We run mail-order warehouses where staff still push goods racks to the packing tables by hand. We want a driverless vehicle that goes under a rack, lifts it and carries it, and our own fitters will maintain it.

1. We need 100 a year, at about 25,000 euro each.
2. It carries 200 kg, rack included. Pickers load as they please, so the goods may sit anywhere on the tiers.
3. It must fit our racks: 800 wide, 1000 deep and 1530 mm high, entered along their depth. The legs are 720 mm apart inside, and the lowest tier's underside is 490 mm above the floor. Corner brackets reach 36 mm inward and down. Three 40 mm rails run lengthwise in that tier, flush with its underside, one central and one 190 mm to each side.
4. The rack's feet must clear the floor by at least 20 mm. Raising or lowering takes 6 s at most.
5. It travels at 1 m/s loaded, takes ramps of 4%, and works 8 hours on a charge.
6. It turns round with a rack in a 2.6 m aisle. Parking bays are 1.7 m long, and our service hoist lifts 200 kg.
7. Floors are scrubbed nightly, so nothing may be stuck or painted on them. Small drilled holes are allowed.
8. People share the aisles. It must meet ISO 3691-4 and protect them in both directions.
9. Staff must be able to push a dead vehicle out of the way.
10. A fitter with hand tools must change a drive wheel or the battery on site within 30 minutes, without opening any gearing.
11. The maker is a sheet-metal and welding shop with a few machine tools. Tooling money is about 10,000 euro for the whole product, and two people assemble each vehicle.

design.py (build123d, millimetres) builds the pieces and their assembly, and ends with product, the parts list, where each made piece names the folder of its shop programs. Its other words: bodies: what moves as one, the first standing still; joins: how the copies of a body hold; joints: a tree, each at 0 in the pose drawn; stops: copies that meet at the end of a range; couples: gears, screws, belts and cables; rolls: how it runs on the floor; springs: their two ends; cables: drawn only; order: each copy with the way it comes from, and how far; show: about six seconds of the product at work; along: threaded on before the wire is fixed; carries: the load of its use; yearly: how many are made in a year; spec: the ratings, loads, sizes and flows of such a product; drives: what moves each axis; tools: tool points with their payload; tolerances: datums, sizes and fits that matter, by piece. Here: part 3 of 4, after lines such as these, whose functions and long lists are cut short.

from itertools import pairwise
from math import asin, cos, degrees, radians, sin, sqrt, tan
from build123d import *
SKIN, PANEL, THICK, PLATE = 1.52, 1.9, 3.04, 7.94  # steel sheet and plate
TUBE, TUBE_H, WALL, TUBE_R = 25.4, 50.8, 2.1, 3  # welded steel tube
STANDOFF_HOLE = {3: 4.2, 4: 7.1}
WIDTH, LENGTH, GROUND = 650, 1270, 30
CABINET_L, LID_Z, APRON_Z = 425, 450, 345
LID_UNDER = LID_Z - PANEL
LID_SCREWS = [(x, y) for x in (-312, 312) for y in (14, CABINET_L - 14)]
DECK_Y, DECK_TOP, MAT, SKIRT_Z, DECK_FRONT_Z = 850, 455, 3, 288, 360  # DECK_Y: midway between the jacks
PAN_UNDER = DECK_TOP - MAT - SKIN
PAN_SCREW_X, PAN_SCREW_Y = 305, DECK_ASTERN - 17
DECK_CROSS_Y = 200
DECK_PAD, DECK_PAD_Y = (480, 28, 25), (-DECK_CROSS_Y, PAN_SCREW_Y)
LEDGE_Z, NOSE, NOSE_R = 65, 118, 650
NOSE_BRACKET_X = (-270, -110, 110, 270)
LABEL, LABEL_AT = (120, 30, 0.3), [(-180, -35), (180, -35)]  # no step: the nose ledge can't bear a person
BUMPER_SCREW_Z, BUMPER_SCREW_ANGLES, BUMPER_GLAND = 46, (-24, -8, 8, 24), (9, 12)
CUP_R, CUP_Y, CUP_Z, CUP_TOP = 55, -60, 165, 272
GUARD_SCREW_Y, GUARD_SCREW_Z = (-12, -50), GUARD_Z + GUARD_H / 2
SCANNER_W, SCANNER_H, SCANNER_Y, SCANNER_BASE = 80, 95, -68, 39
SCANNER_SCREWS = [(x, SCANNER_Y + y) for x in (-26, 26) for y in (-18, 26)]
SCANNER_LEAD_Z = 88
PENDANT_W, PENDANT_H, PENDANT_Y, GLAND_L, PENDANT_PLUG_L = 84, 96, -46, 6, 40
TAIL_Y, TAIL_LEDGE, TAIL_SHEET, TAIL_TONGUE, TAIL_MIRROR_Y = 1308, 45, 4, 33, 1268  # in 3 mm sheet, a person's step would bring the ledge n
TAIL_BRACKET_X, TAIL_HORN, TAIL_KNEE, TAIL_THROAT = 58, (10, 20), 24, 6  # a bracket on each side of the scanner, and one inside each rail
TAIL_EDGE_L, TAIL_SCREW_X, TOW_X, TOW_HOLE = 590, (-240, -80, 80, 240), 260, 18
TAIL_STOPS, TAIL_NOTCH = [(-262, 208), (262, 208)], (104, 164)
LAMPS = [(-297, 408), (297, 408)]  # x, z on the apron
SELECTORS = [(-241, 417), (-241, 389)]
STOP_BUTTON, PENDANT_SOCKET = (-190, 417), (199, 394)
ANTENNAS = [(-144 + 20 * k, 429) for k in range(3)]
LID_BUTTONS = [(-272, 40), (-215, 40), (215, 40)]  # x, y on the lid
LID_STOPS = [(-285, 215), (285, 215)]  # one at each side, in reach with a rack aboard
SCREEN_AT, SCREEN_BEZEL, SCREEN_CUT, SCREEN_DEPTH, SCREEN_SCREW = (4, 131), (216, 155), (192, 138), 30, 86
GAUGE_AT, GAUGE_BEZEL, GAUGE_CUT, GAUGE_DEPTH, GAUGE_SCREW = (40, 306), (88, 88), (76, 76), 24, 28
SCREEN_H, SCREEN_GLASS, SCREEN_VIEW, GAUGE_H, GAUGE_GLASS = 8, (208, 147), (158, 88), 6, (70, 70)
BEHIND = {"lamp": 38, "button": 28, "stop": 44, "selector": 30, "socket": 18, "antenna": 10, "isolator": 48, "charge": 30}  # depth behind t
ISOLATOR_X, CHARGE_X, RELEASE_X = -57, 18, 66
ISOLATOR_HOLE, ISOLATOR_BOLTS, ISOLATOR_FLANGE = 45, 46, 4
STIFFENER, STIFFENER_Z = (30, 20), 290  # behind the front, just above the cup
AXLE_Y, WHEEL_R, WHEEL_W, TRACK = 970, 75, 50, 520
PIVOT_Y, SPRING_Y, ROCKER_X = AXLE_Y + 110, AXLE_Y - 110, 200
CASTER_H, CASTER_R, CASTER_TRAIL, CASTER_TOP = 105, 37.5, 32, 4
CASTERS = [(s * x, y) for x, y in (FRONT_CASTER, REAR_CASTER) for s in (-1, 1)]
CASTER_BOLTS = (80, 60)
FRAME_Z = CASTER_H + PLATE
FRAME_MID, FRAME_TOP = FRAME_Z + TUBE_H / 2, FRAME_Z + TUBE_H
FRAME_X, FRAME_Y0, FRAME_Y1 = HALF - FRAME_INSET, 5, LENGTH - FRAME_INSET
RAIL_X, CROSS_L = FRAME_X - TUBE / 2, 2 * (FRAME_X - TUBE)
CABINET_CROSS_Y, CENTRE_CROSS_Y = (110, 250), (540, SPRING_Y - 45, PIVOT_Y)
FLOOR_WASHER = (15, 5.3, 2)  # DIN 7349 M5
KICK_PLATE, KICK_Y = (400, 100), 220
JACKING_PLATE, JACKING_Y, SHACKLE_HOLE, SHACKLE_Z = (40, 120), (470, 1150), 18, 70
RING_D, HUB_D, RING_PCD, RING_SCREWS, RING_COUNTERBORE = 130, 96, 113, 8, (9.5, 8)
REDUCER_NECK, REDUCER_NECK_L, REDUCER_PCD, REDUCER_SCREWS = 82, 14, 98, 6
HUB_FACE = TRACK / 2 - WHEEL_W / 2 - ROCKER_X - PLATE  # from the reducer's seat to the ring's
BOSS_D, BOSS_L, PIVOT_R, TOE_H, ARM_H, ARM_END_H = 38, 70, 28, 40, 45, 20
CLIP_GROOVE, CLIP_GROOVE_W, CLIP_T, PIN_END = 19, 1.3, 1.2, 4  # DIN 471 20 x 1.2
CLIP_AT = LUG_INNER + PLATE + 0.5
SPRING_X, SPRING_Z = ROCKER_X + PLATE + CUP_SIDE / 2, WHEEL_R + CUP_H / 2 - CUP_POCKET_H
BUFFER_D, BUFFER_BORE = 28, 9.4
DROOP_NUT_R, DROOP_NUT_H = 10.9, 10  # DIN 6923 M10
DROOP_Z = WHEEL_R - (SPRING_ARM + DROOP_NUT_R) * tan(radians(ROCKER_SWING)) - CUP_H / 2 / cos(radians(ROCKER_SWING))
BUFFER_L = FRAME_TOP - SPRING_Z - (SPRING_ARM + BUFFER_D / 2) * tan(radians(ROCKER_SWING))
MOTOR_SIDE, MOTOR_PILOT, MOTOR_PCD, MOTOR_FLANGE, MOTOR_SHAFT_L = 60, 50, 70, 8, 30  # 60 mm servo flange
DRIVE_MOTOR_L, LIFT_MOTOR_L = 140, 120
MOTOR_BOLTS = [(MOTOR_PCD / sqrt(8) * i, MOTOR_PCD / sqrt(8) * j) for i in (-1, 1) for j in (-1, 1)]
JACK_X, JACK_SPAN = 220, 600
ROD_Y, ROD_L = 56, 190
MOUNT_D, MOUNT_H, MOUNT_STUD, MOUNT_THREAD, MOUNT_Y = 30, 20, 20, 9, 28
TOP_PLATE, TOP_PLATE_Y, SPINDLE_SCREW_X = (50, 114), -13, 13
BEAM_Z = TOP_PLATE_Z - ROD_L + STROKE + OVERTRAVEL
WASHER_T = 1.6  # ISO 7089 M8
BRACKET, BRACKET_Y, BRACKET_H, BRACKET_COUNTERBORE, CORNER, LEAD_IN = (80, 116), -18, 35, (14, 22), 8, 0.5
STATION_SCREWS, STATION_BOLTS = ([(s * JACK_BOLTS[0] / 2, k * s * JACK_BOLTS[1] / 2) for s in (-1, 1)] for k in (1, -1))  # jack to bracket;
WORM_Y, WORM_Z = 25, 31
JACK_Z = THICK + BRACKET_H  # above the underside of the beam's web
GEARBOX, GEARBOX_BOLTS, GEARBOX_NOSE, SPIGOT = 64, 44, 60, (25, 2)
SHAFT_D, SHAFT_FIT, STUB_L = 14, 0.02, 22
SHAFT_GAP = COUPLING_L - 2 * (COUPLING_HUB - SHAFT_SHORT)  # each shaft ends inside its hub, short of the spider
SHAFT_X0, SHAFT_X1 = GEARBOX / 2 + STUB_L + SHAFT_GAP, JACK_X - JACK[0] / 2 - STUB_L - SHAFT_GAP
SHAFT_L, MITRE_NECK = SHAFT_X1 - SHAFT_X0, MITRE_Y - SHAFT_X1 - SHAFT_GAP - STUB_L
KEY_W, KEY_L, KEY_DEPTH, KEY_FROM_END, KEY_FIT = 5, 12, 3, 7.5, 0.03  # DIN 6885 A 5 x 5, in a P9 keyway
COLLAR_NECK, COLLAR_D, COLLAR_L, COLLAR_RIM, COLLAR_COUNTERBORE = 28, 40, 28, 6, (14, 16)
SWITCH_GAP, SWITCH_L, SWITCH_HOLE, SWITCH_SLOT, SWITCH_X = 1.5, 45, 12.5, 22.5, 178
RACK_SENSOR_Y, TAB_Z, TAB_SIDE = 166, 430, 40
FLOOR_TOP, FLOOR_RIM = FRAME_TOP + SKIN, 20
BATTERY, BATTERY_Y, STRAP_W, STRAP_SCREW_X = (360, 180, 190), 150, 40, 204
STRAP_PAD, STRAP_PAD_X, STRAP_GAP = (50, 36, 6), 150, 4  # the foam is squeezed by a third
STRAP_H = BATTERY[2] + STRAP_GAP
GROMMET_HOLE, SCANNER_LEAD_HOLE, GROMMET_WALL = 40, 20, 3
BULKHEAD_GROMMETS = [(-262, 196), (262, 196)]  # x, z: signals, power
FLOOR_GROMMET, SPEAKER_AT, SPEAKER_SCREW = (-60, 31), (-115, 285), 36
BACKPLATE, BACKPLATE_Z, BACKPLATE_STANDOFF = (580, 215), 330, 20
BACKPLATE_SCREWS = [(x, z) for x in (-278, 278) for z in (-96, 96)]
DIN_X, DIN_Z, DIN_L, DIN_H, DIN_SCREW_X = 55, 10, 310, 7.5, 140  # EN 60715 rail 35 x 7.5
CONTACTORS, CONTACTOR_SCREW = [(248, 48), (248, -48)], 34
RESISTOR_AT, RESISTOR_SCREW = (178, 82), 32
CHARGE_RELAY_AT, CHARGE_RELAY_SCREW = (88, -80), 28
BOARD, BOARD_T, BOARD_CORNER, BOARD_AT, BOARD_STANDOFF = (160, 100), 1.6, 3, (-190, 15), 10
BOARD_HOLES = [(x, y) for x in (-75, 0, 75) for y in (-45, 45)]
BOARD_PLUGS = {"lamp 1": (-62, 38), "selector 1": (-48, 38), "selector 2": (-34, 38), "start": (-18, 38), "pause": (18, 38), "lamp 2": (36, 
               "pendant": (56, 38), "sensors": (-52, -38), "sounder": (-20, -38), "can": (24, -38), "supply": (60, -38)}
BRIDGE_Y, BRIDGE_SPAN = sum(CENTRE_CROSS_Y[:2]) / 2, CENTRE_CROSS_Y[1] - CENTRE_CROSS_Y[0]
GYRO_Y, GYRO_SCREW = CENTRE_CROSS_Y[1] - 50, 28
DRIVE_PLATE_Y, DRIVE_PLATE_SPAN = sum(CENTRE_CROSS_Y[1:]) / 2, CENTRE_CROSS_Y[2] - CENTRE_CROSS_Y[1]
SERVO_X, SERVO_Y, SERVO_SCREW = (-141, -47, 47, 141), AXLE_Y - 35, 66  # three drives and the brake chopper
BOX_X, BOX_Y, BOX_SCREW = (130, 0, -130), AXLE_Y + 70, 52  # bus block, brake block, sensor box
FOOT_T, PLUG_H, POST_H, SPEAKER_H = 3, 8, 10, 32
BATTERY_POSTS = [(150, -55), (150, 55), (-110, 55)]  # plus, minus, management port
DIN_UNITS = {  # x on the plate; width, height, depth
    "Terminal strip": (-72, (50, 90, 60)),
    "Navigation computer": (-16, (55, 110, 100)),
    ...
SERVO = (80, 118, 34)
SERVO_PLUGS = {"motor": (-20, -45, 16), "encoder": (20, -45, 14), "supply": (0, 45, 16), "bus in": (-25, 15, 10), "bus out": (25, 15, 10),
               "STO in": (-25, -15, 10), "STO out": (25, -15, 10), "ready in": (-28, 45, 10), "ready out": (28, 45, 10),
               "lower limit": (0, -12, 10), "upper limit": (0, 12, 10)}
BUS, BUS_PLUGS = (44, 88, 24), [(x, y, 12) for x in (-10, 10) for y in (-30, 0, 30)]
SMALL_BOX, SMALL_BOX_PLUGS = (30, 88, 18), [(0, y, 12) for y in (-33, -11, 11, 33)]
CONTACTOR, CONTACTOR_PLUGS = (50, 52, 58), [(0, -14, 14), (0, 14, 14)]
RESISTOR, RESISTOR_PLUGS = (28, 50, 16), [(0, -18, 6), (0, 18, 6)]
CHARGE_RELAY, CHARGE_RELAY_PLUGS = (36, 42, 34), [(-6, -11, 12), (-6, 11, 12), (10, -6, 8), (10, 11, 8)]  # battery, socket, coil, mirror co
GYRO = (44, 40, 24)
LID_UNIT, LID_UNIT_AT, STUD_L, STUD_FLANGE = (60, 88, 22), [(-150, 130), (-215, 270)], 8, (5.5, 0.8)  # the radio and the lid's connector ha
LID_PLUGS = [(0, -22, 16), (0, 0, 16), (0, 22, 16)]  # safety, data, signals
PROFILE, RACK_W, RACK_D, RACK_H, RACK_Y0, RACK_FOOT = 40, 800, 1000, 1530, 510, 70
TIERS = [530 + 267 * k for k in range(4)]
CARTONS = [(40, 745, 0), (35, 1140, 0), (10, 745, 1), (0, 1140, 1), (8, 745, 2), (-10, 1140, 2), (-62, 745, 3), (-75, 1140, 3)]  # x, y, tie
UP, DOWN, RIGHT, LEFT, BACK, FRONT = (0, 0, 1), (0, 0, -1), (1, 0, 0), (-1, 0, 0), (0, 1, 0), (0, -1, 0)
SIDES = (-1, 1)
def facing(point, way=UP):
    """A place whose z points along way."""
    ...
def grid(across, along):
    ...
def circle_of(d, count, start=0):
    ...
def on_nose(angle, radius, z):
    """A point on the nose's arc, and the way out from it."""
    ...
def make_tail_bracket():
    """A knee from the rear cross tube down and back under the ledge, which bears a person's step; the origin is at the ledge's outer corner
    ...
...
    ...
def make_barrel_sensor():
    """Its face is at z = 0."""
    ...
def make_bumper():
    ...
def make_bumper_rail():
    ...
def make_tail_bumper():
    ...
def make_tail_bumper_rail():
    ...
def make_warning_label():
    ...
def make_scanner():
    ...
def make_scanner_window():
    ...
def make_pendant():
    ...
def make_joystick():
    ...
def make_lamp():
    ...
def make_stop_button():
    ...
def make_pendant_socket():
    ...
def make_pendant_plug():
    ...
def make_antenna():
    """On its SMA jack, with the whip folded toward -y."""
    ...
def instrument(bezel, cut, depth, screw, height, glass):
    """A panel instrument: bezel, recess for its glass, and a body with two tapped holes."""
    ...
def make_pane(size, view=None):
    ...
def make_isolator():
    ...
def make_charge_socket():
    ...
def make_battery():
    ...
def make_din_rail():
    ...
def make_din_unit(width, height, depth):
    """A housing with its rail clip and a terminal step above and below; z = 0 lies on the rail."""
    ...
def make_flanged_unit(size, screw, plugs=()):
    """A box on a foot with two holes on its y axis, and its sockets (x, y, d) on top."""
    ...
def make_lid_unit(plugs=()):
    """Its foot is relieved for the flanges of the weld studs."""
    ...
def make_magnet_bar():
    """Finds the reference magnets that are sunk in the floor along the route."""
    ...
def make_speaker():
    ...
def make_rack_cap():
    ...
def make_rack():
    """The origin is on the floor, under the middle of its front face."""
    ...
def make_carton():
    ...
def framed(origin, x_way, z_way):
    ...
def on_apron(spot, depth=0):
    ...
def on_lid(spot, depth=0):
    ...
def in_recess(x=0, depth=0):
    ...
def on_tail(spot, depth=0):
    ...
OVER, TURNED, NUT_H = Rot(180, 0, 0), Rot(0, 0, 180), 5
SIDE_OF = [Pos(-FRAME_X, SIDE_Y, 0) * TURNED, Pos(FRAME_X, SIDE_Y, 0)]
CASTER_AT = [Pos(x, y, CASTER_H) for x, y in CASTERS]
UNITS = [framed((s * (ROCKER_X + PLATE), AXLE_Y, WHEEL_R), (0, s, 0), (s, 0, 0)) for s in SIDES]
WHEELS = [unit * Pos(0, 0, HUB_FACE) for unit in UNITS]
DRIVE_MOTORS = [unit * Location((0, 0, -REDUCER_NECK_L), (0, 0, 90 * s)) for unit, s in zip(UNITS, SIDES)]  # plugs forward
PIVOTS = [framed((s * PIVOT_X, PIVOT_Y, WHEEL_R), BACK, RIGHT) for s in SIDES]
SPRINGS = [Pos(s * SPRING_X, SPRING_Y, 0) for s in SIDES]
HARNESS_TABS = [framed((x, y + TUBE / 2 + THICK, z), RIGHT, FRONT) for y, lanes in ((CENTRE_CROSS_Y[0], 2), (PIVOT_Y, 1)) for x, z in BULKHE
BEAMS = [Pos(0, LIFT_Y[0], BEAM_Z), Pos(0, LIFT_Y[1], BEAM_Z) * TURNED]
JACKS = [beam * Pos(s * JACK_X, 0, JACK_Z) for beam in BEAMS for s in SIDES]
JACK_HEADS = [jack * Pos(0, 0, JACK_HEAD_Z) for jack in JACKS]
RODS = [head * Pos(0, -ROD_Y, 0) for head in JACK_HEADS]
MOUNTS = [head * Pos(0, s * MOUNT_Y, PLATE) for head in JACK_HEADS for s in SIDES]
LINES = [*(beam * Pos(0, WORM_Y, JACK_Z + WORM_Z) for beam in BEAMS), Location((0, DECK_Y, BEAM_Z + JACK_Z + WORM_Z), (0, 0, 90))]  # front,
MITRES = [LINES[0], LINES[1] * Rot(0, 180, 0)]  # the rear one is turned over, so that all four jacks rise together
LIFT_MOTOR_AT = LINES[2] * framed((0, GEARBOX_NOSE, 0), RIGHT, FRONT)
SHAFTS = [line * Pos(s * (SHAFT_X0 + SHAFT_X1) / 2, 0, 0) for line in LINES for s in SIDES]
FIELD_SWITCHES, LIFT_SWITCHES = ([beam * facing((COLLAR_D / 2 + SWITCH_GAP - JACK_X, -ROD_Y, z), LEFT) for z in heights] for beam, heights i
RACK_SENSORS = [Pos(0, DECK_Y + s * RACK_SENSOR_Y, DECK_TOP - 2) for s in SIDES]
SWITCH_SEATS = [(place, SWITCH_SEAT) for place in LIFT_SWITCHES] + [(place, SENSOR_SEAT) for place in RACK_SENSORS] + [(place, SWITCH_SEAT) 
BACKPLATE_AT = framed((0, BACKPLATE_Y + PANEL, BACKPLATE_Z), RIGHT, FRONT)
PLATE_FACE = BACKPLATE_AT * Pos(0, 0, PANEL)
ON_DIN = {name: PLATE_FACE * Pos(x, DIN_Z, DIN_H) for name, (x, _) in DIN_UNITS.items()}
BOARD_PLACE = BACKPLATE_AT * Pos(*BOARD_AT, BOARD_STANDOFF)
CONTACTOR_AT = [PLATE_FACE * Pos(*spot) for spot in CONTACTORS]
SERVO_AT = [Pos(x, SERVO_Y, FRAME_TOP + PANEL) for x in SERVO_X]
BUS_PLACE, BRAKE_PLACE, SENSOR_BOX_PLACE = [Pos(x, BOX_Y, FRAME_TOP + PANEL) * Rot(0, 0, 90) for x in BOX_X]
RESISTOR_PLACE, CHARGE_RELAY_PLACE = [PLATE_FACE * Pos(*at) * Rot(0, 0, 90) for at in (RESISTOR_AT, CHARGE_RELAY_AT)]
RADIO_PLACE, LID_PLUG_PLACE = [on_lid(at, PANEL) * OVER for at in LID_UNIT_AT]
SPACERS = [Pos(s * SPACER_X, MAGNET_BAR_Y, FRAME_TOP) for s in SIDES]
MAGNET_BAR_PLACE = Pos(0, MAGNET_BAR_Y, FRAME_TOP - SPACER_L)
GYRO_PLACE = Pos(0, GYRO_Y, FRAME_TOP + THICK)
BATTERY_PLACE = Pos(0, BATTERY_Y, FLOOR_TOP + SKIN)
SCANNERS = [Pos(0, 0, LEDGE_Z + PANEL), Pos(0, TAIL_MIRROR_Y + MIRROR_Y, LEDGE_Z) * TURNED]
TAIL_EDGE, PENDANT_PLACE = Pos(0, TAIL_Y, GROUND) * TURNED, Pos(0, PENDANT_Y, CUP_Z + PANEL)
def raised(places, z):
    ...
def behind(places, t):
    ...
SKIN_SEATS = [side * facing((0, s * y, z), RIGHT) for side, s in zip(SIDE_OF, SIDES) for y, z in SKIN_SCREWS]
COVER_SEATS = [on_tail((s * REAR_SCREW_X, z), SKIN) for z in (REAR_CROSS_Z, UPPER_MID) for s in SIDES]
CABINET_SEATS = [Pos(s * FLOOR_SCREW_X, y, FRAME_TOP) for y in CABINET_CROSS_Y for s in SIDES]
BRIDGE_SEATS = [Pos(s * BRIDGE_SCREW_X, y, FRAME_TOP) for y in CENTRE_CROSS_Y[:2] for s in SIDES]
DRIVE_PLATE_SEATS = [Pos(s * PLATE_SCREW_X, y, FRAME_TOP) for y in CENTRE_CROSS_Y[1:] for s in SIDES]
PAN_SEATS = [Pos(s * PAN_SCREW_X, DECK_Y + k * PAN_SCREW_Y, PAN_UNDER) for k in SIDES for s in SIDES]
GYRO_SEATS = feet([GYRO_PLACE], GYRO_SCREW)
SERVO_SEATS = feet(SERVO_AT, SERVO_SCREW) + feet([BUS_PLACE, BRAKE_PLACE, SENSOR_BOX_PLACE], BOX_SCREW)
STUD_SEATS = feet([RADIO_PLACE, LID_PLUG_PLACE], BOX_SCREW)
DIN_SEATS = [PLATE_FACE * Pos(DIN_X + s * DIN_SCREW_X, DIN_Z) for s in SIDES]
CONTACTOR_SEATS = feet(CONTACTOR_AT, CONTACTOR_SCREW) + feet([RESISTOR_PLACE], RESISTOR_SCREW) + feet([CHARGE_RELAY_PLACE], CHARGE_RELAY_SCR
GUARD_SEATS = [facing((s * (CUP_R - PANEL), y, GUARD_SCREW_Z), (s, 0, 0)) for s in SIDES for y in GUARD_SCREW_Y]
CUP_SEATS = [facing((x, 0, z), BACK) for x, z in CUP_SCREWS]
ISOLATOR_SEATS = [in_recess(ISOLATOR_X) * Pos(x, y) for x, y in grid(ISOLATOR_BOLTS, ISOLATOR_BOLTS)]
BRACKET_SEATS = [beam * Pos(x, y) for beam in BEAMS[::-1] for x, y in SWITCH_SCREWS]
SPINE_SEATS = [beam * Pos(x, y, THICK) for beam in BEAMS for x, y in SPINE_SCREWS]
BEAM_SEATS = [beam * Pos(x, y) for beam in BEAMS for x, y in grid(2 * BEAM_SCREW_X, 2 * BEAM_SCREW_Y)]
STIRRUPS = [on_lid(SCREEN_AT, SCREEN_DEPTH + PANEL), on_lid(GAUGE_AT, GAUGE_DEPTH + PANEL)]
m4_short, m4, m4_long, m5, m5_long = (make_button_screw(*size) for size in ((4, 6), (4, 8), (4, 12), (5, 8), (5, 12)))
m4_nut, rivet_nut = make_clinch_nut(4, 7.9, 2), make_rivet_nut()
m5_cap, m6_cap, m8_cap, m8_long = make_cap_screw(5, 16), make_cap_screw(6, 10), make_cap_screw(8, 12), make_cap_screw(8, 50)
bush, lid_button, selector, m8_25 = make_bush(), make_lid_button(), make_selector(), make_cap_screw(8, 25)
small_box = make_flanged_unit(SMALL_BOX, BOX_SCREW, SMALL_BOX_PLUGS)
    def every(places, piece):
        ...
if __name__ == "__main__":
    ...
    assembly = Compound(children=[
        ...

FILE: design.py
        *every([framed((s * FRAME_X, KICK_Y, GROUND + KICK_PLATE[1] / 2), BACK, (s, 0, 0)) for s in SIDES], make_kick_plate()),  # Kick plate
        *every([framed((s * CROSS_L / 2, y, GROUND), (0, -s, 0), (-s, 0, 0)) for y in JACKING_Y for s in SIDES], make_jacking_plate()),  # Jacking plate
        *every(SKIN_SEATS, rivet_nut),  # Skin nut
        *every(COVER_SEATS, rivet_nut),  # Cover nut
        *every(CABINET_SEATS, rivet_nut),  # Cabinet nut
        *every(BRIDGE_SEATS, rivet_nut),  # Bridge nut
        *every(DRIVE_PLATE_SEATS, rivet_nut),  # Drive plate nut
        *every(HARNESS_TABS, make_harness_tab()),  # Harness tab
        *every(HARNESS_TABS, make_grommet(GROMMET_HOLE, THICK)),  # Harness grommet
        *every([framed((x - THICK / 2, 0, LEDGE_Z), BACK, RIGHT) for x in NOSE_BRACKET_X], make_nose_bracket()),  # Nose bracket
        Pos(0, 0, LEDGE_Z - THICK) * make_nose_ledge(),  # Nose ledge-1
        Pos(0, 0, GROUND) * make_nose_strip(),  # Nose strip-1
        *every([Pos(*at, LEDGE_Z) for at in LABEL_AT], make_warning_label()),  # Warning label
        Pos(0, 0, GROUND) * make_bumper(),  # Bumper-1
        Pos(0, 0, GROUND) * make_bumper_rail(),  # Bumper rail-1
        *every([facing(p, -way) for p, way in (on_nose(a, NOSE_R - THICK, BUMPER_SCREW_Z) for a in BUMPER_SCREW_ANGLES)], m5),  # Bumper screw, thread lock
        *every([framed((s * x - PLATE / 2, TAIL_Y, LEDGE_Z), BACK, RIGHT) for x in ((CROSS_L - PLATE) / 2, TAIL_BRACKET_X) for s in SIDES], make_tail_bracket()),  # Tail bracket
        Pos(0, TAIL_Y, LEDGE_Z) * make_tail_ledge(),  # Tail ledge-1
        TAIL_EDGE * make_tail_bumper(),  # Tail bumper-1
        TAIL_EDGE * make_tail_bumper_rail(),  # Tail bumper rail-1
        *every([facing((x, TAIL_Y - TAIL_SHEET, BUMPER_SCREW_Z), FRONT) for x in TAIL_SCREW_X], make_button_screw(5, 10)),  # Tail bumper screw, thread lock

        *every(CASTER_AT, make_caster_top()),  # Caster top
        *every(CASTER_AT, make_caster_fork()),  # Caster fork
        *every([framed((x, y + CASTER_TRAIL, CASTER_R), BACK, RIGHT) for x, y in CASTERS], make_caster_wheel()),  # Caster wheel
        *every([at * Pos(x, y, -CASTER_TOP) * OVER for at in CASTER_AT for x, y in grid(*CASTER_BOLTS)], m8_cap),  # Caster screw, thread lock

        *every([pivot * Pos(AXLE_Y - PIVOT_Y, 0, -PLATE / 2) for pivot in PIVOTS], make_rocker_plate()),  # Rocker plate
        *every(CASTER_AT[2:], make_caster_shelf()),  # Caster shelf
        *every(PIVOTS, make_rocker_boss()),  # Rocker boss
        *every([spring * Pos(0, 0, WHEEL_R) for spring in SPRINGS], make_spring_cup()),  # Spring cup
        *every([pivot * end * Pos(0, 0, BOSS_L / 2) for pivot in PIVOTS for end in (OVER, Pos())], bush),  # Pivot bush
        *every(PIVOTS, make_pivot_pin()),  # Pivot pin
        *every([pivot * end * Pos(0, 0, CLIP_AT + (CLIP_GROOVE_W - CLIP_T) / 2) for pivot in PIVOTS for end in (OVER, Pos())], make_circlip()),  # Circlip
        *every([spring * Pos(0, 0, SPRING_Z) for spring in SPRINGS], make_suspension_spring()),  # Suspension spring
        *every([spring * Pos(0, 0, FRAME_TOP + PLATE) for spring in SPRINGS], make_hexagon_bolt(10, 140, 16, 6.4)),  # Droop bolt, thread lock
        *every([spring * Pos(0, 0, FRAME_TOP - BUFFER_L) for spring in SPRINGS], make_sleeve(BUFFER_D, BUFFER_BORE, BUFFER_L)),  # Rubber buffer
        *every(behind(SPRINGS, -DROOP_Z), make_flange_nut()),  # Droop nut
        *every(behind(SPRINGS, DROOP_NUT_H - DROOP_Z), make_nut(10, 16, 5)),  # Jam nut
        *every(UNITS, make_hub_reducer()),  # Hub reducer
        *every(DRIVE_MOTORS, make_gear_input(REDUCER_NECK_L + HUB_FACE + 40)),  # Sun shaft
        *every(WHEELS, make_wheel_hub()),  # Wheel hub
        *every([unit * Pos(x, y, -PLATE) * OVER for unit in UNITS for x, y in circle_of(REDUCER_PCD, REDUCER_SCREWS)], make_cap_screw(6, 16)),  # Reducer screw, thread lock
        *every(DRIVE_MOTORS, motor_case(DRIVE_MOTOR_L)),  # Drive motor
        *every(DRIVE_MOTORS, motor_rotor(DRIVE_MOTOR_L)),  # Drive rotor
        *every([motor * Pos(x, y, -MOTOR_FLANGE) * OVER for motor in (*DRIVE_MOTORS, LIFT_MOTOR_AT) for x, y in MOTOR_BOLTS], m5_cap),  # Motor screw, thread lock
        *every(WHEELS, make_wheel_ring()),  # Wheel ring
        *every(WHEELS, make_tyre()),  # Tyre
        *every([wheel * Pos(x, y, WHEEL_W - RING_COUNTERBORE[1]) for wheel in WHEELS for x, y in circle_of(RING_PCD, RING_SCREWS)], make_cap_screw(5, 50)),  # Wheel screw, thread lock

        *every(BEAMS, make_lift_beam()),  # Lift beam
        *every(raised(BEAM_SEATS, THICK), make_sleeve(16, 8.4, WASHER_T)),  # Beam washer
        *every(raised(BEAM_SEATS, THICK + WASHER_T), make_cap_screw(8, 16)),  # Beam screw, thread lock
        *every([jack * Pos(0, 0, -BRACKET_H) for jack in JACKS], make_jack_bracket()),  # Jack bracket
        *every([jack * Pos(0, -ROD_Y, 0) for jack in JACKS], bush),  # Guide bush
        Pos(0, DECK_Y, BEAM_Z + THICK) * make_lift_spine(),  # Lift spine-1
        *every(behind(SPINE_SEATS, THICK), make_clinch_nut(5, 8.7, 2)),  # Spine nut
        *every(raised(SPINE_SEATS, PANEL), m5),  # Spine screw, thread lock
        *every(JACKS, make_jack_housing()),  # Jack housing
        *every([jack * Pos(0, WORM_Y, WORM_Z) for jack in JACKS], make_jack_worm()),  # Jack worm
        *every([jack * Pos(0, 0, WORM_Z) for jack in JACKS], make_jack_nut()),  # Jack worm wheel
        *every(JACK_HEADS, make_jack_screw()),  # Jack spindle

        *every([jack * Pos(x, y, BRACKET_COUNTERBORE[1] - BRACKET_H) * OVER for jack in JACKS for x, y in STATION_SCREWS], m8_25),  # Jack screw, thread lock
        *every([jack * Pos(x, y, -JACK_Z) * OVER for jack in JACKS for x, y in STATION_BOLTS], m8_long),  # Jack bolt, thread lock
        *every(MITRES, make_mitre_gearbox()),  # Mitre gearbox
        *every(LINES[:2], make_mitre_input()),  # Mitre input
        *every(LINES[:2], make_gearbox_output()),  # Mitre output
        LINES[2] * make_lift_gearbox(),  # Lift gearbox-1
        LINES[2] * make_gearbox_output(),  # Gearbox output-1
        LIFT_MOTOR_AT * make_gear_input(GEARBOX_NOSE - 18.3),  # Gearbox pinion-1
        *every([line * Pos(x, y, -WORM_Z - PANEL) * OVER for line in LINES for x, y in grid(GEARBOX_BOLTS, GEARBOX_BOLTS)], m8_cap),  # Gearbox bolt, thread lock
        LIFT_MOTOR_AT * motor_case(LIFT_MOTOR_L),  # Lift motor-1
        LIFT_MOTOR_AT * motor_rotor(LIFT_MOTOR_L),  # Lift rotor-1
        *every(SHAFTS, make_cross_shaft()),  # Cross shaft
        *every([shaft * Pos(s * (SHAFT_L / 2 - KEY_FROM_END), 0, SHAFT_D / 2 - KEY_DEPTH) for shaft in SHAFTS for s in SIDES], make_key()),  # Shaft key
        *every([line * Pos(s * x, 0, 0) for line in LINES for x in (SHAFT_X0 - SHAFT_GAP / 2, SHAFT_X1 + SHAFT_GAP / 2) for s in SIDES], make_coupling()),  # Coupling
        *every(RODS, make_guide_rod()),  # Guide rod
        *every(JACK_HEADS, make_top_plate()),  # Top plate
        *every(raised(RODS, PLATE), make_cap_screw(8, 20)),  # Rod screw, thread lock
        *every([head * Pos(s * SPINDLE_SCREW_X, 0, PLATE) for head in JACK_HEADS for s in SIDES], make_cap_screw(6, 16)),  # Spindle screw, thread lock
        *every(MOUNTS, make_deck_mount()),  # Deck mount
        *every([rod * Pos(0, 0, -ROD_L) for rod in RODS], make_stop_collar()),  # Stop collar
        *every([rod * Pos(0, 0, COLLAR_COUNTERBORE[1] - COLLAR_L - ROD_L) * OVER for rod in RODS], m8_25),  # Collar screw, thread lock
        *every([beam * Pos(-SWITCH_X, -ROD_Y, 0) for beam in BEAMS[::-1]], make_switch_bracket()),  # Switch bracket
        *every(behind(BRACKET_SEATS, THICK), make_clinch_nut(5, 8.7, 2)),  # Switch bracket nut
        *every(raised(BRACKET_SEATS, THICK), m5),  # Switch bracket screw, thread lock
        *every(LIFT_SWITCHES, make_barrel_sensor()),  # Lift switch
        *every(FIELD_SWITCHES, make_barrel_sensor()),  # Field switch
        *every(RACK_SENSORS, make_barrel_sensor()),  # Rack sensor
        *every([place * Pos(0, 0, z) for place, seat in SWITCH_SEATS for z in (-seat, -seat - THICK - 6)], make_nut(12, 18, 6)),  # Switch nut

        *every([Pos(s * JACK_X, DECK_Y, PAN_UNDER - TUBE / 2) for s in SIDES], make_deck_long_tube()),  # Deck long tube
        *every([Pos(0, DECK_Y + s * PAN_SCREW_Y, PAN_UNDER - TUBE / 2) for s in SIDES], make_deck_end_tube()),  # Deck end tube
        *every([Pos(0, DECK_Y + s * DECK_CROSS_Y, PAN_UNDER - TUBE / 2) for s in SIDES], make_deck_cross_tube()),  # Deck cross tube
        *every([Pos(0, DECK_Y + s * RACK_SENSOR_Y, TAB_Z) * Rot(0, 0, 90 * s) for s in SIDES], make_sensor_tab()),  # Sensor tab
        *every(raised(MOUNTS, MOUNT_H + WALL), make_cap_screw(8, 10)),  # Deck screw, thread lock
        Pos(0, DECK_Y, DECK_TOP - MAT) * make_deck_pan(),  # Deck pan-1
        Pos(0, DECK_Y, DECK_TOP - MAT) * make_deck_mat(),  # Deck mat-1
        *every([Pos(0, DECK_Y + y, DECK_TOP) for y in DECK_PAD_Y], make_deck_pad()),  # Deck pad
        *every(PAN_SEATS, rivet_nut),  # Pan nut
        *every(raised(PAN_SEATS, SKIN), m5_long),  # Pan screw, thread lock

        Pos(0, BRIDGE_Y, FRAME_TOP) * make_sensor_bridge(),  # Sensor bridge-1
        *every(behind(GYRO_SEATS, THICK), m4_nut),  # Gyro nut
        *every(raised(BRIDGE_SEATS, THICK), m5_long),  # Bridge screw, thread lock
        GYRO_PLACE * make_flanged_unit(GYRO, GYRO_SCREW, [(0, 0, 12)]),  # Gyro-1
        *every(raised(GYRO_SEATS, FOOT_T), m4),  # Sensor screw, thread lock
        MAGNET_BAR_PLACE * make_magnet_bar(),  # Magnet sensor-1
        *every(SPACERS, make_spacer()),  # Sensor spacer
        *every(raised(SPACERS, THICK), m5_long),  # Spacer screw, thread lock
        Pos(0, DRIVE_PLATE_Y, FRAME_TOP) * make_drive_plate(),  # Drive plate-1
        *every(behind(SERVO_SEATS, PANEL), m4_nut),  # Servo nut
        *every(raised(DRIVE_PLATE_SEATS, PANEL), m5_long),  # Drive plate screw, thread lock
        *every(SERVO_AT[:3], make_flanged_unit(SERVO, SERVO_SCREW, SERVO_PLUGS.values())),  # Servo drive
        SERVO_AT[3] * make_flanged_unit(SERVO, SERVO_SCREW, [SERVO_PLUGS["supply"]]),  # Brake chopper-1
        BUS_PLACE * make_flanged_unit(BUS, BOX_SCREW, BUS_PLUGS),  # Bus block-1
        BRAKE_PLACE * small_box,  # Brake block-1
        SENSOR_BOX_PLACE * small_box,  # Sensor box-1
        *every(raised(SERVO_SEATS, FOOT_T), m4),  # Servo screw, thread lock

        Pos(0, 0, LID_UNDER) * make_cabinet_shell(),  # Cabinet shell-1
        Pos(0, 0, FRAME_TOP) * make_cabinet_floor(),  # Cabinet floor-1
        Pos(0, CABINET_L, FRAME_TOP) * make_bulkhead(),  # Bulkhead-1
        framed((0, SKIN, STIFFENER_Z), RIGHT, BACK) * make_front_stiffener(),  # Front stiffener-1
        in_recess() * make_switch_recess(),  # Switch recess-1
        *every(behind(ISOLATOR_SEATS, SKIN), m4_nut),  # Isolator nut
        *every([Pos(x, y, LID_UNDER - SKIN) * OVER for x, y in LID_SCREWS], m4_nut),  # Lid nut
        *every([Pos(s * STRAP_SCREW_X, BATTERY_Y, FRAME_TOP) * OVER for s in SIDES], make_clinch_nut(6, 11, 4)),  # Strap nut
        *every([BACKPLATE_AT * Pos(x, z, -BACKPLATE_STANDOFF) for x, z in BACKPLATE_SCREWS], make_sleeve(STANDOFF_HOLE[4], 4, BACKPLATE_STANDOFF)),  # Plate standoff
        *every([*(facing((x, CABINET_L, z), FRONT) for x, z in BULKHEAD_GROMMETS), Pos(*FLOOR_GROMMET, FRAME_TOP)], make_grommet(GROMMET_HOLE, SKIN)),  # Grommet
        facing((0, 0, SCANNER_LEAD_Z), BACK) * make_grommet(SCANNER_LEAD_HOLE, SKIN),  # Scanner grommet-1
        *every(raised(CABINET_SEATS, SKIN), make_sleeve(*FLOOR_WASHER)),  # Cabinet washer
        *every(raised(CABINET_SEATS, SKIN + FLOOR_WASHER[2]), m5_long),  # Cabinet screw, thread lock
        Pos(*SPEAKER_AT, FLOOR_TOP) * make_speaker(),  # Sounder-1
        *every([Pos(*SPEAKER_AT, FRAME_TOP) * Pos(s * SPEAKER_SCREW, 0, 0) * OVER for s in SIDES], m4_long),  # Sounder screw
        in_recess(ISOLATOR_X) * make_isolator(),  # Isolator-1
        *every(raised(ISOLATOR_SEATS, ISOLATOR_FLANGE), m4),  # Isolator screw, thread lock
        in_recess(CHARGE_X) * make_charge_socket(),  # Charge socket-1
        in_recess(RELEASE_X) * selector,  # Brake release switch-1
        Pos(0, BATTERY_Y, FLOOR_TOP) * make_battery_tray(),  # Battery tray-1
        BATTERY_PLACE * make_battery(),  # Battery-1
        BATTERY_PLACE * make_battery_strap(),  # Battery strap-1
        *every([BATTERY_PLACE * Pos(s * STRAP_PAD_X, 0, STRAP_H - STRAP_PAD[2]) for s in SIDES], make_strap_pad()),  # Strap pad
        *every([BATTERY_PLACE * Pos(s * STRAP_SCREW_X, 0, PANEL) for s in SIDES], m6_cap),  # Strap screw, thread lock

        BACKPLATE_AT * make_electrical_plate(),  # Electrical plate-1
        *every([PLATE_FACE * Pos(*spot) for spot in BACKPLATE_SCREWS], m4),  # Plate screw, thread lock
        PLATE_FACE * Pos(DIN_X, DIN_Z) * make_din_rail(),  # DIN rail-1
        *every(behind(DIN_SEATS + CONTACTOR_SEATS, PANEL), m4_nut),  # Switchgear nut
        *every(raised(DIN_SEATS, 1), m4_short),  # Rail screw, thread lock
        *every(raised(CONTACTOR_SEATS, FOOT_T), m4),  # Contactor screw, thread lock
        ON_DIN["Buffer battery"] * make_din_unit(*DIN_UNITS["Buffer battery"][1]),  # Buffer battery-1
        ON_DIN["Navigation computer"] * make_din_unit(*DIN_UNITS["Navigation computer"][1]),  # Navigation computer-1
        ON_DIN["Safety relay"] * make_din_unit(*DIN_UNITS["Safety relay"][1]),  # Safety relay-1
        ON_DIN["Terminal strip"] * make_din_unit(*DIN_UNITS["Terminal strip"][1]),  # Terminal strip-1
        ON_DIN["Converter"] * make_din_unit(*DIN_UNITS["Converter"][1]),  # Converter-1
        ON_DIN["Fuse block"] * make_din_unit(*DIN_UNITS["Fuse block"][1]),  # Fuse block-1
        *every(CONTACTOR_AT, make_flanged_unit(CONTACTOR, CONTACTOR_SCREW, CONTACTOR_PLUGS)),  # Contactor
        RESISTOR_PLACE * make_flanged_unit(RESISTOR, RESISTOR_SCREW, RESISTOR_PLUGS),  # Precharge resistor-1
        CHARGE_RELAY_PLACE * make_flanged_unit(CHARGE_RELAY, CHARGE_RELAY_SCREW, CHARGE_RELAY_PLUGS),  # Charge relay-1
        *every([BOARD_PLACE * Pos(x, y, -BOARD_STANDOFF) for x, y in BOARD_HOLES], make_sleeve(STANDOFF_HOLE[3], 3, BOARD_STANDOFF)),  # Board standoff
        BOARD_PLACE * make_io_board(),  # IO board-1
        *every([BOARD_PLACE * Pos(x, y, BOARD_T) for x, y in BOARD_HOLES], make_button_screw(3, 6)),  # Board screw, thread lock

        Pos(0, 0, LEDGE_Z) * make_scanner_bracket(),  # Scanner bracket-1
        *every(SCANNERS, make_scanner()),  # Laser scanner
        *every(raised(SCANNERS, SCANNER_BASE), make_scanner_window()),  # Scanner window
        *every([Pos(x, y, LEDGE_Z - THICK) * OVER for x, y in SCANNER_SCREWS], m5_cap),  # Scanner screw, thread lock
        *every([SCANNERS[1] * Pos(x, y, -TAIL_SHEET) * OVER for x, y in SCANNER_SCREWS], m5_long),  # Tail scanner screw, thread lock
        *every([Pos(0, 0, GUARD_SCREW_Z) * Rot(0, 180, 0), Pos(0, 0, GUARD_SCREW_Z)], make_scanner_guard()),  # Scanner guard
        *every(behind(GUARD_SEATS, PANEL), m4_nut),  # Guard nut
        *every(raised(GUARD_SEATS, PANEL), m4_short),  # Guard screw, thread lock
        Pos(0, 0, CUP_Z) * make_cup_wall(),  # Cup wall-1
        Pos(0, 0, CUP_Z) * make_cup_base(),  # Cup base-1
        *every(behind(CUP_SEATS, PANEL), m4_nut),  # Cup nut
        *every(raised(CUP_SEATS, SKIN), m4_short),  # Cup screw, thread lock
        PENDANT_PLACE * make_pendant(),  # Pendant-1
        PENDANT_PLACE * Pos(0, 0, PENDANT_H) * make_joystick(),  # Joystick-1

        Pos(0, 0, LID_Z) * make_lid(),  # Lid-1
        Pos(0, 0, LID_UNDER) * make_apron(),  # Apron-1
        *every([on_lid(spot) for spot in LID_SCREWS], m4_short),  # Lid screw, thread lock
        *every([on_apron(spot) for spot in LAMPS], make_lamp()),  # Amber lamp
        *every([on_apron(STOP_BUTTON), *(on_tail(spot) for spot in TAIL_STOPS), *(on_lid(spot) for spot in LID_STOPS)], make_stop_button()),  # Emergency stop button
        *every([on_apron(spot) for spot in SELECTORS], selector),  # Selector switch
        on_apron(PENDANT_SOCKET) * make_pendant_socket(),  # Pendant socket-1
        on_apron(PENDANT_SOCKET) * make_pendant_plug(),  # Pendant plug-1
        *every([on_apron(spot) for spot in ANTENNAS], make_antenna()),  # Antenna
        on_lid(LID_BUTTONS[0]) * lid_button,  # Reset button-1
        on_lid(LID_BUTTONS[1]) * lid_button,  # Start button-1
        on_lid(LID_BUTTONS[2]) * lid_button,  # Pause button-1
        *every([*(on_apron(spot, PANEL + NUT_H) for spot in (*LAMPS, STOP_BUTTON)), *(on_lid(spot, PANEL + NUT_H) for spot in LID_BUTTONS),
                in_recess(CHARGE_X, SKIN + NUT_H), *(on_tail(spot, SKIN + NUT_H) for spot in TAIL_STOPS),
                *(on_lid(spot, PANEL + NUT_H) for spot in LID_STOPS)], make_sleeve(26, 22, NUT_H)),  # Panel ring M22
        *every([*(on_apron(spot, PANEL + NUT_H) for spot in (*SELECTORS, PENDANT_SOCKET)), in_recess(RELEASE_X, SKIN + NUT_H)], make_sleeve(21, 16, NUT_H)),  # Panel ring M16
        *every([on_apron(spot, PANEL + 2) for spot in ANTENNAS], make_nut(6.35, 8, 2)),  # Antenna nut
        on_lid(SCREEN_AT) * instrument(SCREEN_BEZEL, SCREEN_CUT, SCREEN_DEPTH, SCREEN_SCREW, SCREEN_H, SCREEN_GLASS),  # Touchscreen-1
        on_lid(SCREEN_AT, -SCREEN_H) * make_pane(SCREEN_GLASS, SCREEN_VIEW),  # Touchscreen fascia-1
        on_lid(SCREEN_AT, -SCREEN_H) * make_pane(SCREEN_VIEW),  # Touchscreen display-1
        on_lid(GAUGE_AT) * instrument(GAUGE_BEZEL, GAUGE_CUT, GAUGE_DEPTH, GAUGE_SCREW, GAUGE_H, GAUGE_GLASS),  # Charge gauge-1
        on_lid(GAUGE_AT, -GAUGE_H) * make_pane(GAUGE_GLASS),  # Gauge display-1
        on_lid(SCREEN_AT) * make_screen_gasket(),  # Screen gasket-1
        on_lid(GAUGE_AT) * make_gauge_gasket(),  # Gauge gasket-1
        STIRRUPS[0] * make_screen_clamp(),  # Screen clamp-1
        STIRRUPS[1] * make_gauge_clamp(),  # Gauge clamp-1
        *every([stirrup * Pos(s * x, 0, 0) * OVER for stirrup, x in zip(STIRRUPS, (SCREEN_SCREW, GAUGE_SCREW)) for s in SIDES], m4_long),  # Clamp screw
        *every([seat * OVER for seat in STUD_SEATS], make_weld_stud()),  # Lid stud
        RADIO_PLACE * make_lid_unit(),  # Radio-1
        LID_PLUG_PLACE * make_lid_unit(LID_PLUGS),  # Lid connector-1
        *every(raised(STUD_SEATS, FOOT_T), make_nut(4, 7, 3.2)),  # Stud nut, thread lock

        *every(SIDE_OF, make_side_skin()),  # Side skin
        *every(raised(SKIN_SEATS, SKIN), m5_long),  # Skin screw, thread lock
        Pos(0, FRAME_Y1, 0) * make_rear_cover(),  # Rear cover-1
        *every(raised(COVER_SEATS, SKIN), m5_long),  # Cover screw, thread lock

        Pos(0, RACK_Y0, 0) * make_rack(),  # Rack-1
        *every([Pos(x, RACK_Y0 + RACK_D / 2 + y, RACK_H) for x, y in grid(RACK_W - PROFILE, RACK_D - PROFILE)], make_rack_cap()),  # Rack cap
        *every([Pos(x, y, TIERS[tier]) for x, y, tier in CARTONS], make_carton()),  # Carton
    ])


# ================================================================ cables
# 48 V traction rail: battery, 60 A peak -> isolator -> 50 A fuse -> two contactors in series -> bus block, in 10 mm2 -> a 20 A fuse and 2.5 mm2 to each servo drive and the chopper.
#   A 22 ohm resistor bridges the upper contactor, which closes 0.5 s after the lower one: the inrush is 2.4 A. The chopper takes what the motors return while they are open.
# 48 V auxiliary rail: isolator -> 6 A fuse -> converter.
# Charging, 58 V 20 A: socket -> both poles of the charge relay -> 25 A fuse -> isolator -> battery. The charger's own 24 V close that relay through two pilot pins,
#   so the socket is dead without it, and a flat battery still charges. The plug bridges the other two pilot pins, which go to the safety relay.
# 24 V rail: converter, 5 A, of which 4.5 A are drawn -> terminal strip -> computer, safety relay, I/O board, the lid, and by the bus block the drives' logic.
#   Nothing else feeds it: the isolator or the battery's cut-out switches the whole vehicle off, and the brakes close by their springs. The computer needs no shut-down.
# Release reserve, 24 V 1.2 Ah: the converter charges the buffer battery with 0.1 A through a diode. Its only load is the brake release switch, for 70 minutes.
# Servo drives 1 to 3: right wheel, lift, left wheel. Each feeds its motor by an orange cable and reads the encoder by a green one. Both lift switches go straight to the lift's drive.
# Brake rail, 24 V 1 A: two contacts of the safety relay in series -> brake release switch -> brake block -> each motor's brake. No drive can hold a brake open.
#   Turned by its key, the release switch feeds the brakes from the buffer battery and opens the stop circuit, so that a dead vehicle can be pushed.
# Safety relay, inputs: five stop buttons, both safety edges, both scanners, reset, the mode selector, the pendant's enabling switch, the mirror contacts of contactors and charge relay,
#   the charge socket's pilot, the drives' ready loop, the computer's run request, both field switches, and both wheels' encoder signals, which come back in the STO lead.
#   Outputs: STO of all three drives, the brake rail, both coils, the scanners' field sets, and status to the computer.
#   Ready loop: a contact in each drive, all in series. It opens on a drive fault, or when the bus behind that drive's own fuse falls under 40 V.
#   Run request: 20 pulses a second from the computer's control loop. It ends them to park; a computer that hangs ends them too.
#   The brake rail is live only while the ready loop is closed and the pulses come: without either, STO and the brake rail drop within 0.1 s.
#   Charging: while the pilot is bridged or the charge relay is closed, STO, brake rail and contactors stay open in every mode, until it is unplugged and reset.
#   Field sets: with the lower field switch on and the upper one off, the field astern is 680 wide and passes between the rack's legs. In any other state the leading scanner takes
#   its loaded field, 1030 wide; astern that reaches 400 past the rack's tail, cut back only at its two rear legs. With neither switch on, the wheels must stand still.
#   Warning field: the computer slows down. Protective field: the motors brake, the relay watches the ramp, and at rest it drops STO and the brake rail.
#   Stop button, safety edge, overspeed or a missed ramp: STO, brake rail and contactors open at once.
#   Astern, and in manual mode, the relay allows 0.3 m/s. In manual mode, while the enabling switch is held, it lets the vehicle back away from a tripped field or edge.
# Computer: CANopen to the drives, CAN to the I/O board, Ethernet to both scanners, and leads of their own to gyro, magnet sensor and battery management; gauge, touchscreen and radio by the lid.
# I/O board, 24 V 0.6 A at most: sounder; by the sensor box, both rack sensors; by the terminal strip and the lid, both lamps, both selectors, start, pause and pendant.
# All that is on the lid ends at its connector. Three plugs on hanging loops reach that, so the lid can be raised 300 and unplugged. Leads from the chassis plug into the units on the rail.
# A lead with several cores is drawn as one cable, without its plugs and ties
S, E = "as the corner before", "as the end"
PLUS, MINUS, POWER, ENCODER, DATA, SAFETY, SIGNAL, LOGIC = (
    f"{colour} rubber" for colour in ("#b3261e", "black", "#e8731a", "#2f8f4e", "#6a3fa0", "#e2b400", "#8a8d90", "#2456a6"))


def lead(d, finish, start, *corners, moving=(), bend=3.5):
    """A cable from start to the last corner, with bends of bend x d; moving: the body, point and heading of each stop beyond a free loop."""
    points = [Vector(start)]
    for corner in corners:
        points.append(Vector(*(before if v == S else last if v == E else v for v, before, last in zip(corner, points[-1], corners[-1]))))
    ways = [(b - a).normalized() for a, b in pairwise(points)]
    through = [(points[0], ways[0])]
    for corner, (come, go) in zip(points[1:], pairwise(ways)):
        half = radians(come.get_angle(go)) / 2
        reach, crown = bend * d * tan(half), bend * d * (1 / cos(half) - 1)
        middle = [(corner + (go - come).normalized() * crown, (come + go).normalized())] * (half > radians(20))
        through += [(corner - come * reach, come), *middle, (corner + go * reach, go)]
    through = [*(("frame", *stop) for stop in (*through, (points[-1], ways[-1]))), *moving]
    return {"d": d, "finish": finish, "through": [[body, list(point), list(way)] for body, point, way in through]}


def spot(place, x=0, y=0, z=0):
    return (place * Pos(x, y, z)).position


def above(unit, x=0, z=10):
    """A terminal on top of a unit on the rail; z is its distance from the rail."""
    return spot(ON_DIN[unit], x, DIN_UNITS[unit][1][1] / 2, z)


def below(unit, x=0, z=10):
    return spot(ON_DIN[unit], x, -DIN_UNITS[unit][1][1] / 2, z)


def plugs(place, size, sockets):
    return [spot(place, x, y, size[2] + PLUG_H) for x, y, _ in sockets]


def motor_ports(place, length):
    return [spot(place, 0, height, z) for _, height, z in motor_plugs(length)]


def on_board(name):
    return spot(BOARD_PLACE, *BOARD_PLUGS[name], BOARD_T)


def behind_apron(at, kind):
    return on_apron(at, BEHIND[kind]).position


def lane(x, up):
    """Two corners: down from a terminal, and over to its place in a grommet of the bulkhead."""
    return (S, S, LANE_Z + up), (x, S, S)


def lid_front(x):
    return spot(LID_PLUG_PLACE, x, LID_UNIT[1] / 2, 15)


def lid_side(y):
    return spot(LID_PLUG_PLACE, LID_UNIT[0] / 2, -y, 12)


PC, RELAY, STRIP, FUSES, BUFFER = "Navigation computer", "Safety relay", "Terminal strip", "Fuse block", "Buffer battery"
(SIGNAL_X, LANE_Z), (POWER_X, _) = BULKHEAD_GROMMETS
LID_SIGNALS = ("pendant", "lamp 2", "pause", "start", "selector 2", "selector 1", "lamp 1")
POSTS = [spot(BATTERY_PLACE, x, y, BATTERY[2] + POST_H) for x, y in BATTERY_POSTS]
POLES = [plugs(place, CONTACTOR, CONTACTOR_PLUGS) for place in CONTACTOR_AT]
PORTS = [dict(zip(SERVO_PLUGS, plugs(place, SERVO, SERVO_PLUGS.values()))) for place in SERVO_AT]
BUS_PORTS, RESISTOR_ENDS, LID_PORTS = plugs(BUS_PLACE, BUS, BUS_PLUGS), plugs(RESISTOR_PLACE, RESISTOR, RESISTOR_PLUGS), plugs(LID_PLUG_PLACE, LID_UNIT, LID_PLUGS)
BRAKE_PORTS, BOX_PORTS = (plugs(place, SMALL_BOX, SMALL_BOX_PLUGS) for place in (BRAKE_PLACE, SENSOR_BOX_PLACE))
WHEEL_PORTS, LIFT_PORTS = [motor_ports(place, DRIVE_MOTOR_L) for place in DRIVE_MOTORS], motor_ports(LIFT_MOTOR_AT, LIFT_MOTOR_L)
SWITCH_ENDS, FIELD_SWITCH_ENDS, RACK_SENSOR_ENDS = ([spot(place, z=-SWITCH_L) for place in places] for places in (LIFT_SWITCHES, FIELD_SWITCHES, RACK_SENSORS))
CHARGE_PORTS, CHARGE_BACK = plugs(CHARGE_RELAY_PLACE, CHARGE_RELAY, CHARGE_RELAY_PLUGS), in_recess(CHARGE_X, BEHIND["charge"])
TAIL_STOP_BACKS, RELEASE_BACK = [on_tail(at, BEHIND["stop"]) for at in TAIL_STOPS], in_recess(RELEASE_X, BEHIND["selector"])
SCANNER_PORTS = [[spot(place, 3.5 * s, SCANNER_Y + SCANNER_W / 2 + 2, SCANNER_LEAD_Z - place.position.Z) for s in SIDES] for place in SCANNERS]
BUTTON_ENDS = [on_lid(at, BEHIND["button"]).position for at in LID_BUTTONS]
ISOLATOR_ENDS = [spot(in_recess(ISOLATOR_X, BEHIND["isolator"]), 10 * s) for s in SIDES]
CORD_TURN = (281, -120, 398)


def wheel_lead(side, plug, d, finish, start, *corners):
    """Down ahead of the second cross tube, and from there in a free bow to the motor on its rocker."""
    end, rocker = WHEEL_PORTS[side][plug], ("right rocker", "left rocker")[side]
    return lead(d, finish, start, *corners, (E, E, S), (end.X, CENTRE_CROSS_Y[1] - 33, FRAME_Z - 5), moving=[(rocker, end, BACK)])


def deck_lead(start, end, *corners):
    """Tied under the spine only; beyond it a C-shaped loop opens as the deck rises."""
    return lead(4, SIGNAL, start, *corners, (E, S, S), (-170, end.Y, 335), moving=[("deck", end + (-30, 0, -30), RIGHT), ("deck", end, UP)])

CABLES = [
    # traction and charging
    lead(7, PLUS, POSTS[0], (S, S, 398), (215, S, E), ISOLATOR_ENDS[0]),
    lead(7, PLUS, ISOLATOR_ENDS[1], (228, S, S), (S, 200, 412), (E, 300, S), (E, E, S), above(FUSES, 18, 32)),
    lead(7, MINUS, POSTS[1], (S, S, 408), (E, E, S), above(FUSES, -18, 32)),
    lead(8, MINUS, spot(CHARGE_BACK, 0, -4), (222, S, S), (S, 268, 340), (E, S, E), CHARGE_PORTS[1]),
    lead(8, MINUS, CHARGE_PORTS[0], (S, 302, S), (E, S, S), (S, E, S), below(FUSES, -6, 34)),
    lead(4, LOGIC, spot(CHARGE_BACK, -4, 4), (205, S, S), (S, 278, 360), (E, S, E), CHARGE_PORTS[2]),
    lead(7, PLUS, below(FUSES, 14, 30), (S, S, 255), (S, 295, S), (E, S, E), POLES[1][0]),
    lead(7, PLUS, POLES[1][1], (S, 310, S), (S, S, E), POLES[0][0]),
    lead(7, PLUS, POLES[0][1], (S, 295, S), (295, S, 340), (S, S, LANE_Z + 6), (POWER_X + 6, 380, S), (S, BOX_Y - 45, S), (S, E, 235), (E, S, S), BUS_PORTS[3]),
    lead(7, MINUS, below(FUSES, 0, 12), *lane(POWER_X - 6, 6), (S, BOX_Y - 65, S), (S, E, 235), (E, S, S), BUS_PORTS[0]),
    lead(3, PLUS, RESISTOR_ENDS[0], (S, 366, S), (218, S, S), (S, E, E), POLES[0][1] + (-7, 4, 0)),
    lead(3, PLUS, RESISTOR_ENDS[1], (S, 366, S), (S, S, 436), (214, S, S), (S, 325, 400), (S, E, E), POLES[0][0] + (-7, 4, 0)),
    lead(6, MINUS, BUS_PORTS[4], (S, S, 250), (0, BOX_Y - 30, S), (E, E, S), PORTS[0]["supply"]),
    lead(6, MINUS, BUS_PORTS[5], (S, S, 238), (E, E, S), PORTS[1]["supply"]),
    lead(6, MINUS, BUS_PORTS[2], (S, S, 230), (E, E, S), PORTS[2]["supply"]),
    lead(6, MINUS, BUS_PORTS[1], (S, S, 230), (E, E, S), PORTS[3]["supply"]),
    # motors, encoders, brakes and lift switches
    wheel_lead(0, 0, 8, POWER, PORTS[0]["motor"], (S, S, 238)),
    wheel_lead(0, 1, 6, ENCODER, PORTS[0]["encoder"], (S, S, 232)),
    wheel_lead(0, 2, 4, SAFETY, BRAKE_PORTS[3], (S, S, 210), (-95, BOX_Y - 35, S), (S, SERVO_Y - 95, S)),
    wheel_lead(1, 0, 8, POWER, PORTS[2]["motor"], (S, S, 244)),
    wheel_lead(1, 1, 6, ENCODER, PORTS[2]["encoder"], (S, S, 230)),
    wheel_lead(1, 2, 4, SAFETY, BRAKE_PORTS[1], (S, S, 218), (92, BOX_Y - 45, S)),
    lead(8, POWER, PORTS[1]["motor"], (S, S, 245), (-110, 915, 280), (S, S, 405), (E, E, S), LIFT_PORTS[0]),
    lead(6, ENCODER, PORTS[1]["encoder"], (S, S, 252), (-80, 795, S), (E, S, S), (S, S, 395), (E, E, S), LIFT_PORTS[1]),
    lead(4, SAFETY, BRAKE_PORTS[2], (S, S, 240), (-80, BOX_Y - 20, S), (-85, BOX_Y - 55, 310), (S, S, 385), (E, SERVO_Y, S), (E, E, S), LIFT_PORTS[2]),
    lead(4, SIGNAL, PORTS[1]["lower limit"], (S, S, 237), (-64, SERVO_Y + 25, S), (S, BOX_Y, 214), (S, BOX_Y + 70, S), (S, E, E), SWITCH_ENDS[0]),
    lead(4, SIGNAL, PORTS[1]["upper limit"], (S, S, 224), (-57, SERVO_Y + 40, S), (S, BOX_Y, 214), (S, BOX_Y + 70, S), (S, E, E), SWITCH_ENDS[1]),
    # 24 V
    lead(5, LOGIC, below(FUSES, -18, 24), (S, S, 260), (E, S, S), below("Converter", -4, 24)),
    lead(5, LOGIC, above("Converter", 4, 10), (S, S, 428), (E, S, S), above(STRIP, 12, 10)),
    lead(4, LOGIC, above("Converter", -8, 10), (S, S, 412), (E, S, S), above(BUFFER, 0, 10)),
    lead(4, LOGIC, below(STRIP, 10, 4), (S, S, 258), (E, S, S), below(RELAY, -16, 4)),
    lead(4, LOGIC, below(STRIP, 19, 4), (S, S, 268), (E, S, S), below(PC, 0, 4)),
    lead(5, LOGIC, below(STRIP, -18, 36), (S, S, 271), (E, 340, S), (S, S, E), on_board("supply")),
    lead(6, LOGIC, below(STRIP, 0, 4), *lane(POWER_X - 6, -6), (S, BOX_Y + 42, S), (200, S, S), (S, E, E), spot(BUS_PLACE, 0, -BUS[1] / 2, 14)),
    lead(4, LOGIC, above(BUFFER, 0, 60), (S, S, 424), (245, 280, S), (S, E, E), spot(RELEASE_BACK, -4, 3)),
    # stop circuit
    lead(4, SAFETY, above(RELAY, 12, 44), (S, S, 420), (130, 330, 432), (250, 300, S), (S, E, E), spot(RELEASE_BACK, 4, 3)),
    lead(5, SAFETY, spot(RELEASE_BACK, 0, -4), (252, S, S), (S, S, LANE_Z - 6), (POWER_X + 6, 380, S), (S, BOX_Y + 50, S), (120, S, 219), (E, E, S), BRAKE_PORTS[0]),
    lead(7, SAFETY, below(RELAY, 0, 30), *lane(SIGNAL_X, 8), (S, SERVO_Y - 65, S), (S, E, 245), (E, S, S), PORTS[0]["STO in"]),
    *(lead(5, SAFETY, a["STO out"], (S, S, 227), (E, S, S), b["STO in"]) for a, b in pairwise(PORTS[:3])),
    lead(4, SAFETY, above(RELAY, 0, 22), (S, S, 440), (E, E, S), spot(CONTACTOR_AT[0], 0, CONTACTOR[1] / 2, 20)),
    lead(4, SAFETY, below(RELAY, 16, 38), (S, S, 228), (E, E, S), spot(CONTACTOR_AT[1], 0, -CONTACTOR[1] / 2, 44)),
    lead(4, SAFETY, below(RELAY, -16, 14), (S, S, 269), (E, S, S), below(PC, 8, 14)),
    lead(4, SAFETY, above(PC, 4, 26), (S, S, 412), (E, S, S), above(RELAY, -16, 26)),  # run request
    lead(4, SAFETY, below(RELAY, 2, 78), *lane(SIGNAL_X - 14, 0), (S, SERVO_Y, S), (S, E, 226), (E, S, S), PORTS[0]["ready in"]),
    *(lead(4, SAFETY, a["ready out"], (S, S, 223), (E, S, S), b["ready in"]) for a, b in pairwise(PORTS[:3])),
    lead(4, SAFETY, spot(CHARGE_BACK, 4, 4), (235, S, S), (185, 255, S), (130, 280, 412), (E, E, S), above(RELAY, 12, 70)),  # charge pilot
    lead(4, SAFETY, CHARGE_PORTS[3], (S, E, S), (E, S, S), below(RELAY, 8, 54)),
    lead(4, SAFETY, below(RELAY, 6, 38), *lane(SIGNAL_X, -14), (S, 450, S), (-125, S, S), (S, E, E), FIELD_SWITCH_ENDS[0]),
    lead(4, SAFETY, below(RELAY, -8, 38), *lane(SIGNAL_X, 14), (S, 450, S), (-125, S, S), (S, E, E), FIELD_SWITCH_ENDS[1]),
    lead(5, SAFETY, (0, BUMPER_GLAND[1] - NOSE, BUMPER_SCREW_Z), (S, -40, S), (FLOOR_GROMMET[0], -10, S), (S, FLOOR_GROMMET[1] + 9, S), (S, S, 190), (232, S, S), (S, E, S), (E, S, S), below(RELAY, 16, 80)),
    lead(6, SAFETY, SCANNER_PORTS[0][0], (S, FLOOR_GROMMET[1] - 7, S), (FLOOR_GROMMET[0] - 6, S, S), (S, S, 200), (246, S, S), (S, E, S), (E, S, S), below(RELAY, 16, 64)),
    lead(6, SAFETY, below(RELAY, -12, 62), *lane(SIGNAL_X - 8, 0), (S, 1172, S), (E, S, S), (S, S, E), SCANNER_PORTS[1][1]),
    lead(4, SAFETY, below(RELAY, 0, 46), *lane(SIGNAL_X, -8), (S, 1150, S), (E, S, S), (S, S, E), spot(TAIL_EDGE, 0, BUMPER_GLAND[1], BUMPER_SCREW_Z - GROUND)),
    lead(4, SAFETY, below(RELAY, -12, 78), *lane(SIGNAL_X - 8, 8), (S, 1100, S), (E, 1180, E), spot(TAIL_STOP_BACKS[0], 4, 2)),
    lead(4, SAFETY, spot(TAIL_STOP_BACKS[0], -4, 2), (S, 1180, S), (-180, S, 252), (180, S, S), (E, S, E), TAIL_STOP_BACKS[1].position),
    # computer
    lead(6, DATA, below(PC, -20, 20), *lane(SIGNAL_X + 8, 8), (S, SERVO_Y - 25, S), (S, E, 235), (E, S, S), PORTS[0]["bus in"]),
    *(lead(5, DATA, a["bus out"], (S, S, 227), (E, S, S), b["bus in"]) for a, b in pairwise(PORTS[:3])),
    lead(5, DATA, below(PC, -8, 12), *lane(SIGNAL_X + 8, -8), (S, E, S), (E, S, S), spot(MAGNET_BAR_PLACE, -80, 6)),
    lead(5, DATA, below(PC, 20, 22), *lane(SIGNAL_X + 8, 0), (S, GYRO_Y - 45, S), (-80, S, S), (-40, S, 220), (E, E, S), spot(GYRO_PLACE, z=GYRO[2] + PLUG_H)),
    lead(5, DATA, below(PC, -8, 70), *lane(SIGNAL_X - 8, -8), (S, 1164, S), (E, S, S), (S, S, E), SCANNER_PORTS[1][0]),
    lead(5, DATA, SCANNER_PORTS[0][1], (S, FLOOR_GROMMET[1], S), (FLOOR_GROMMET[0] + 7, S, S), (S, S, 178), (239, S, S), (S, 290, S), (60, S, S), (E, E, S), below(PC, 20, 70)),
    lead(5, DATA, below(PC, -20, 54), (S, S, 255), (E, 345, S), (S, S, E), on_board("can")),
    lead(5, DATA, POSTS[2], (S, S, 415), (E, E, S), above(PC, -20, 70)),
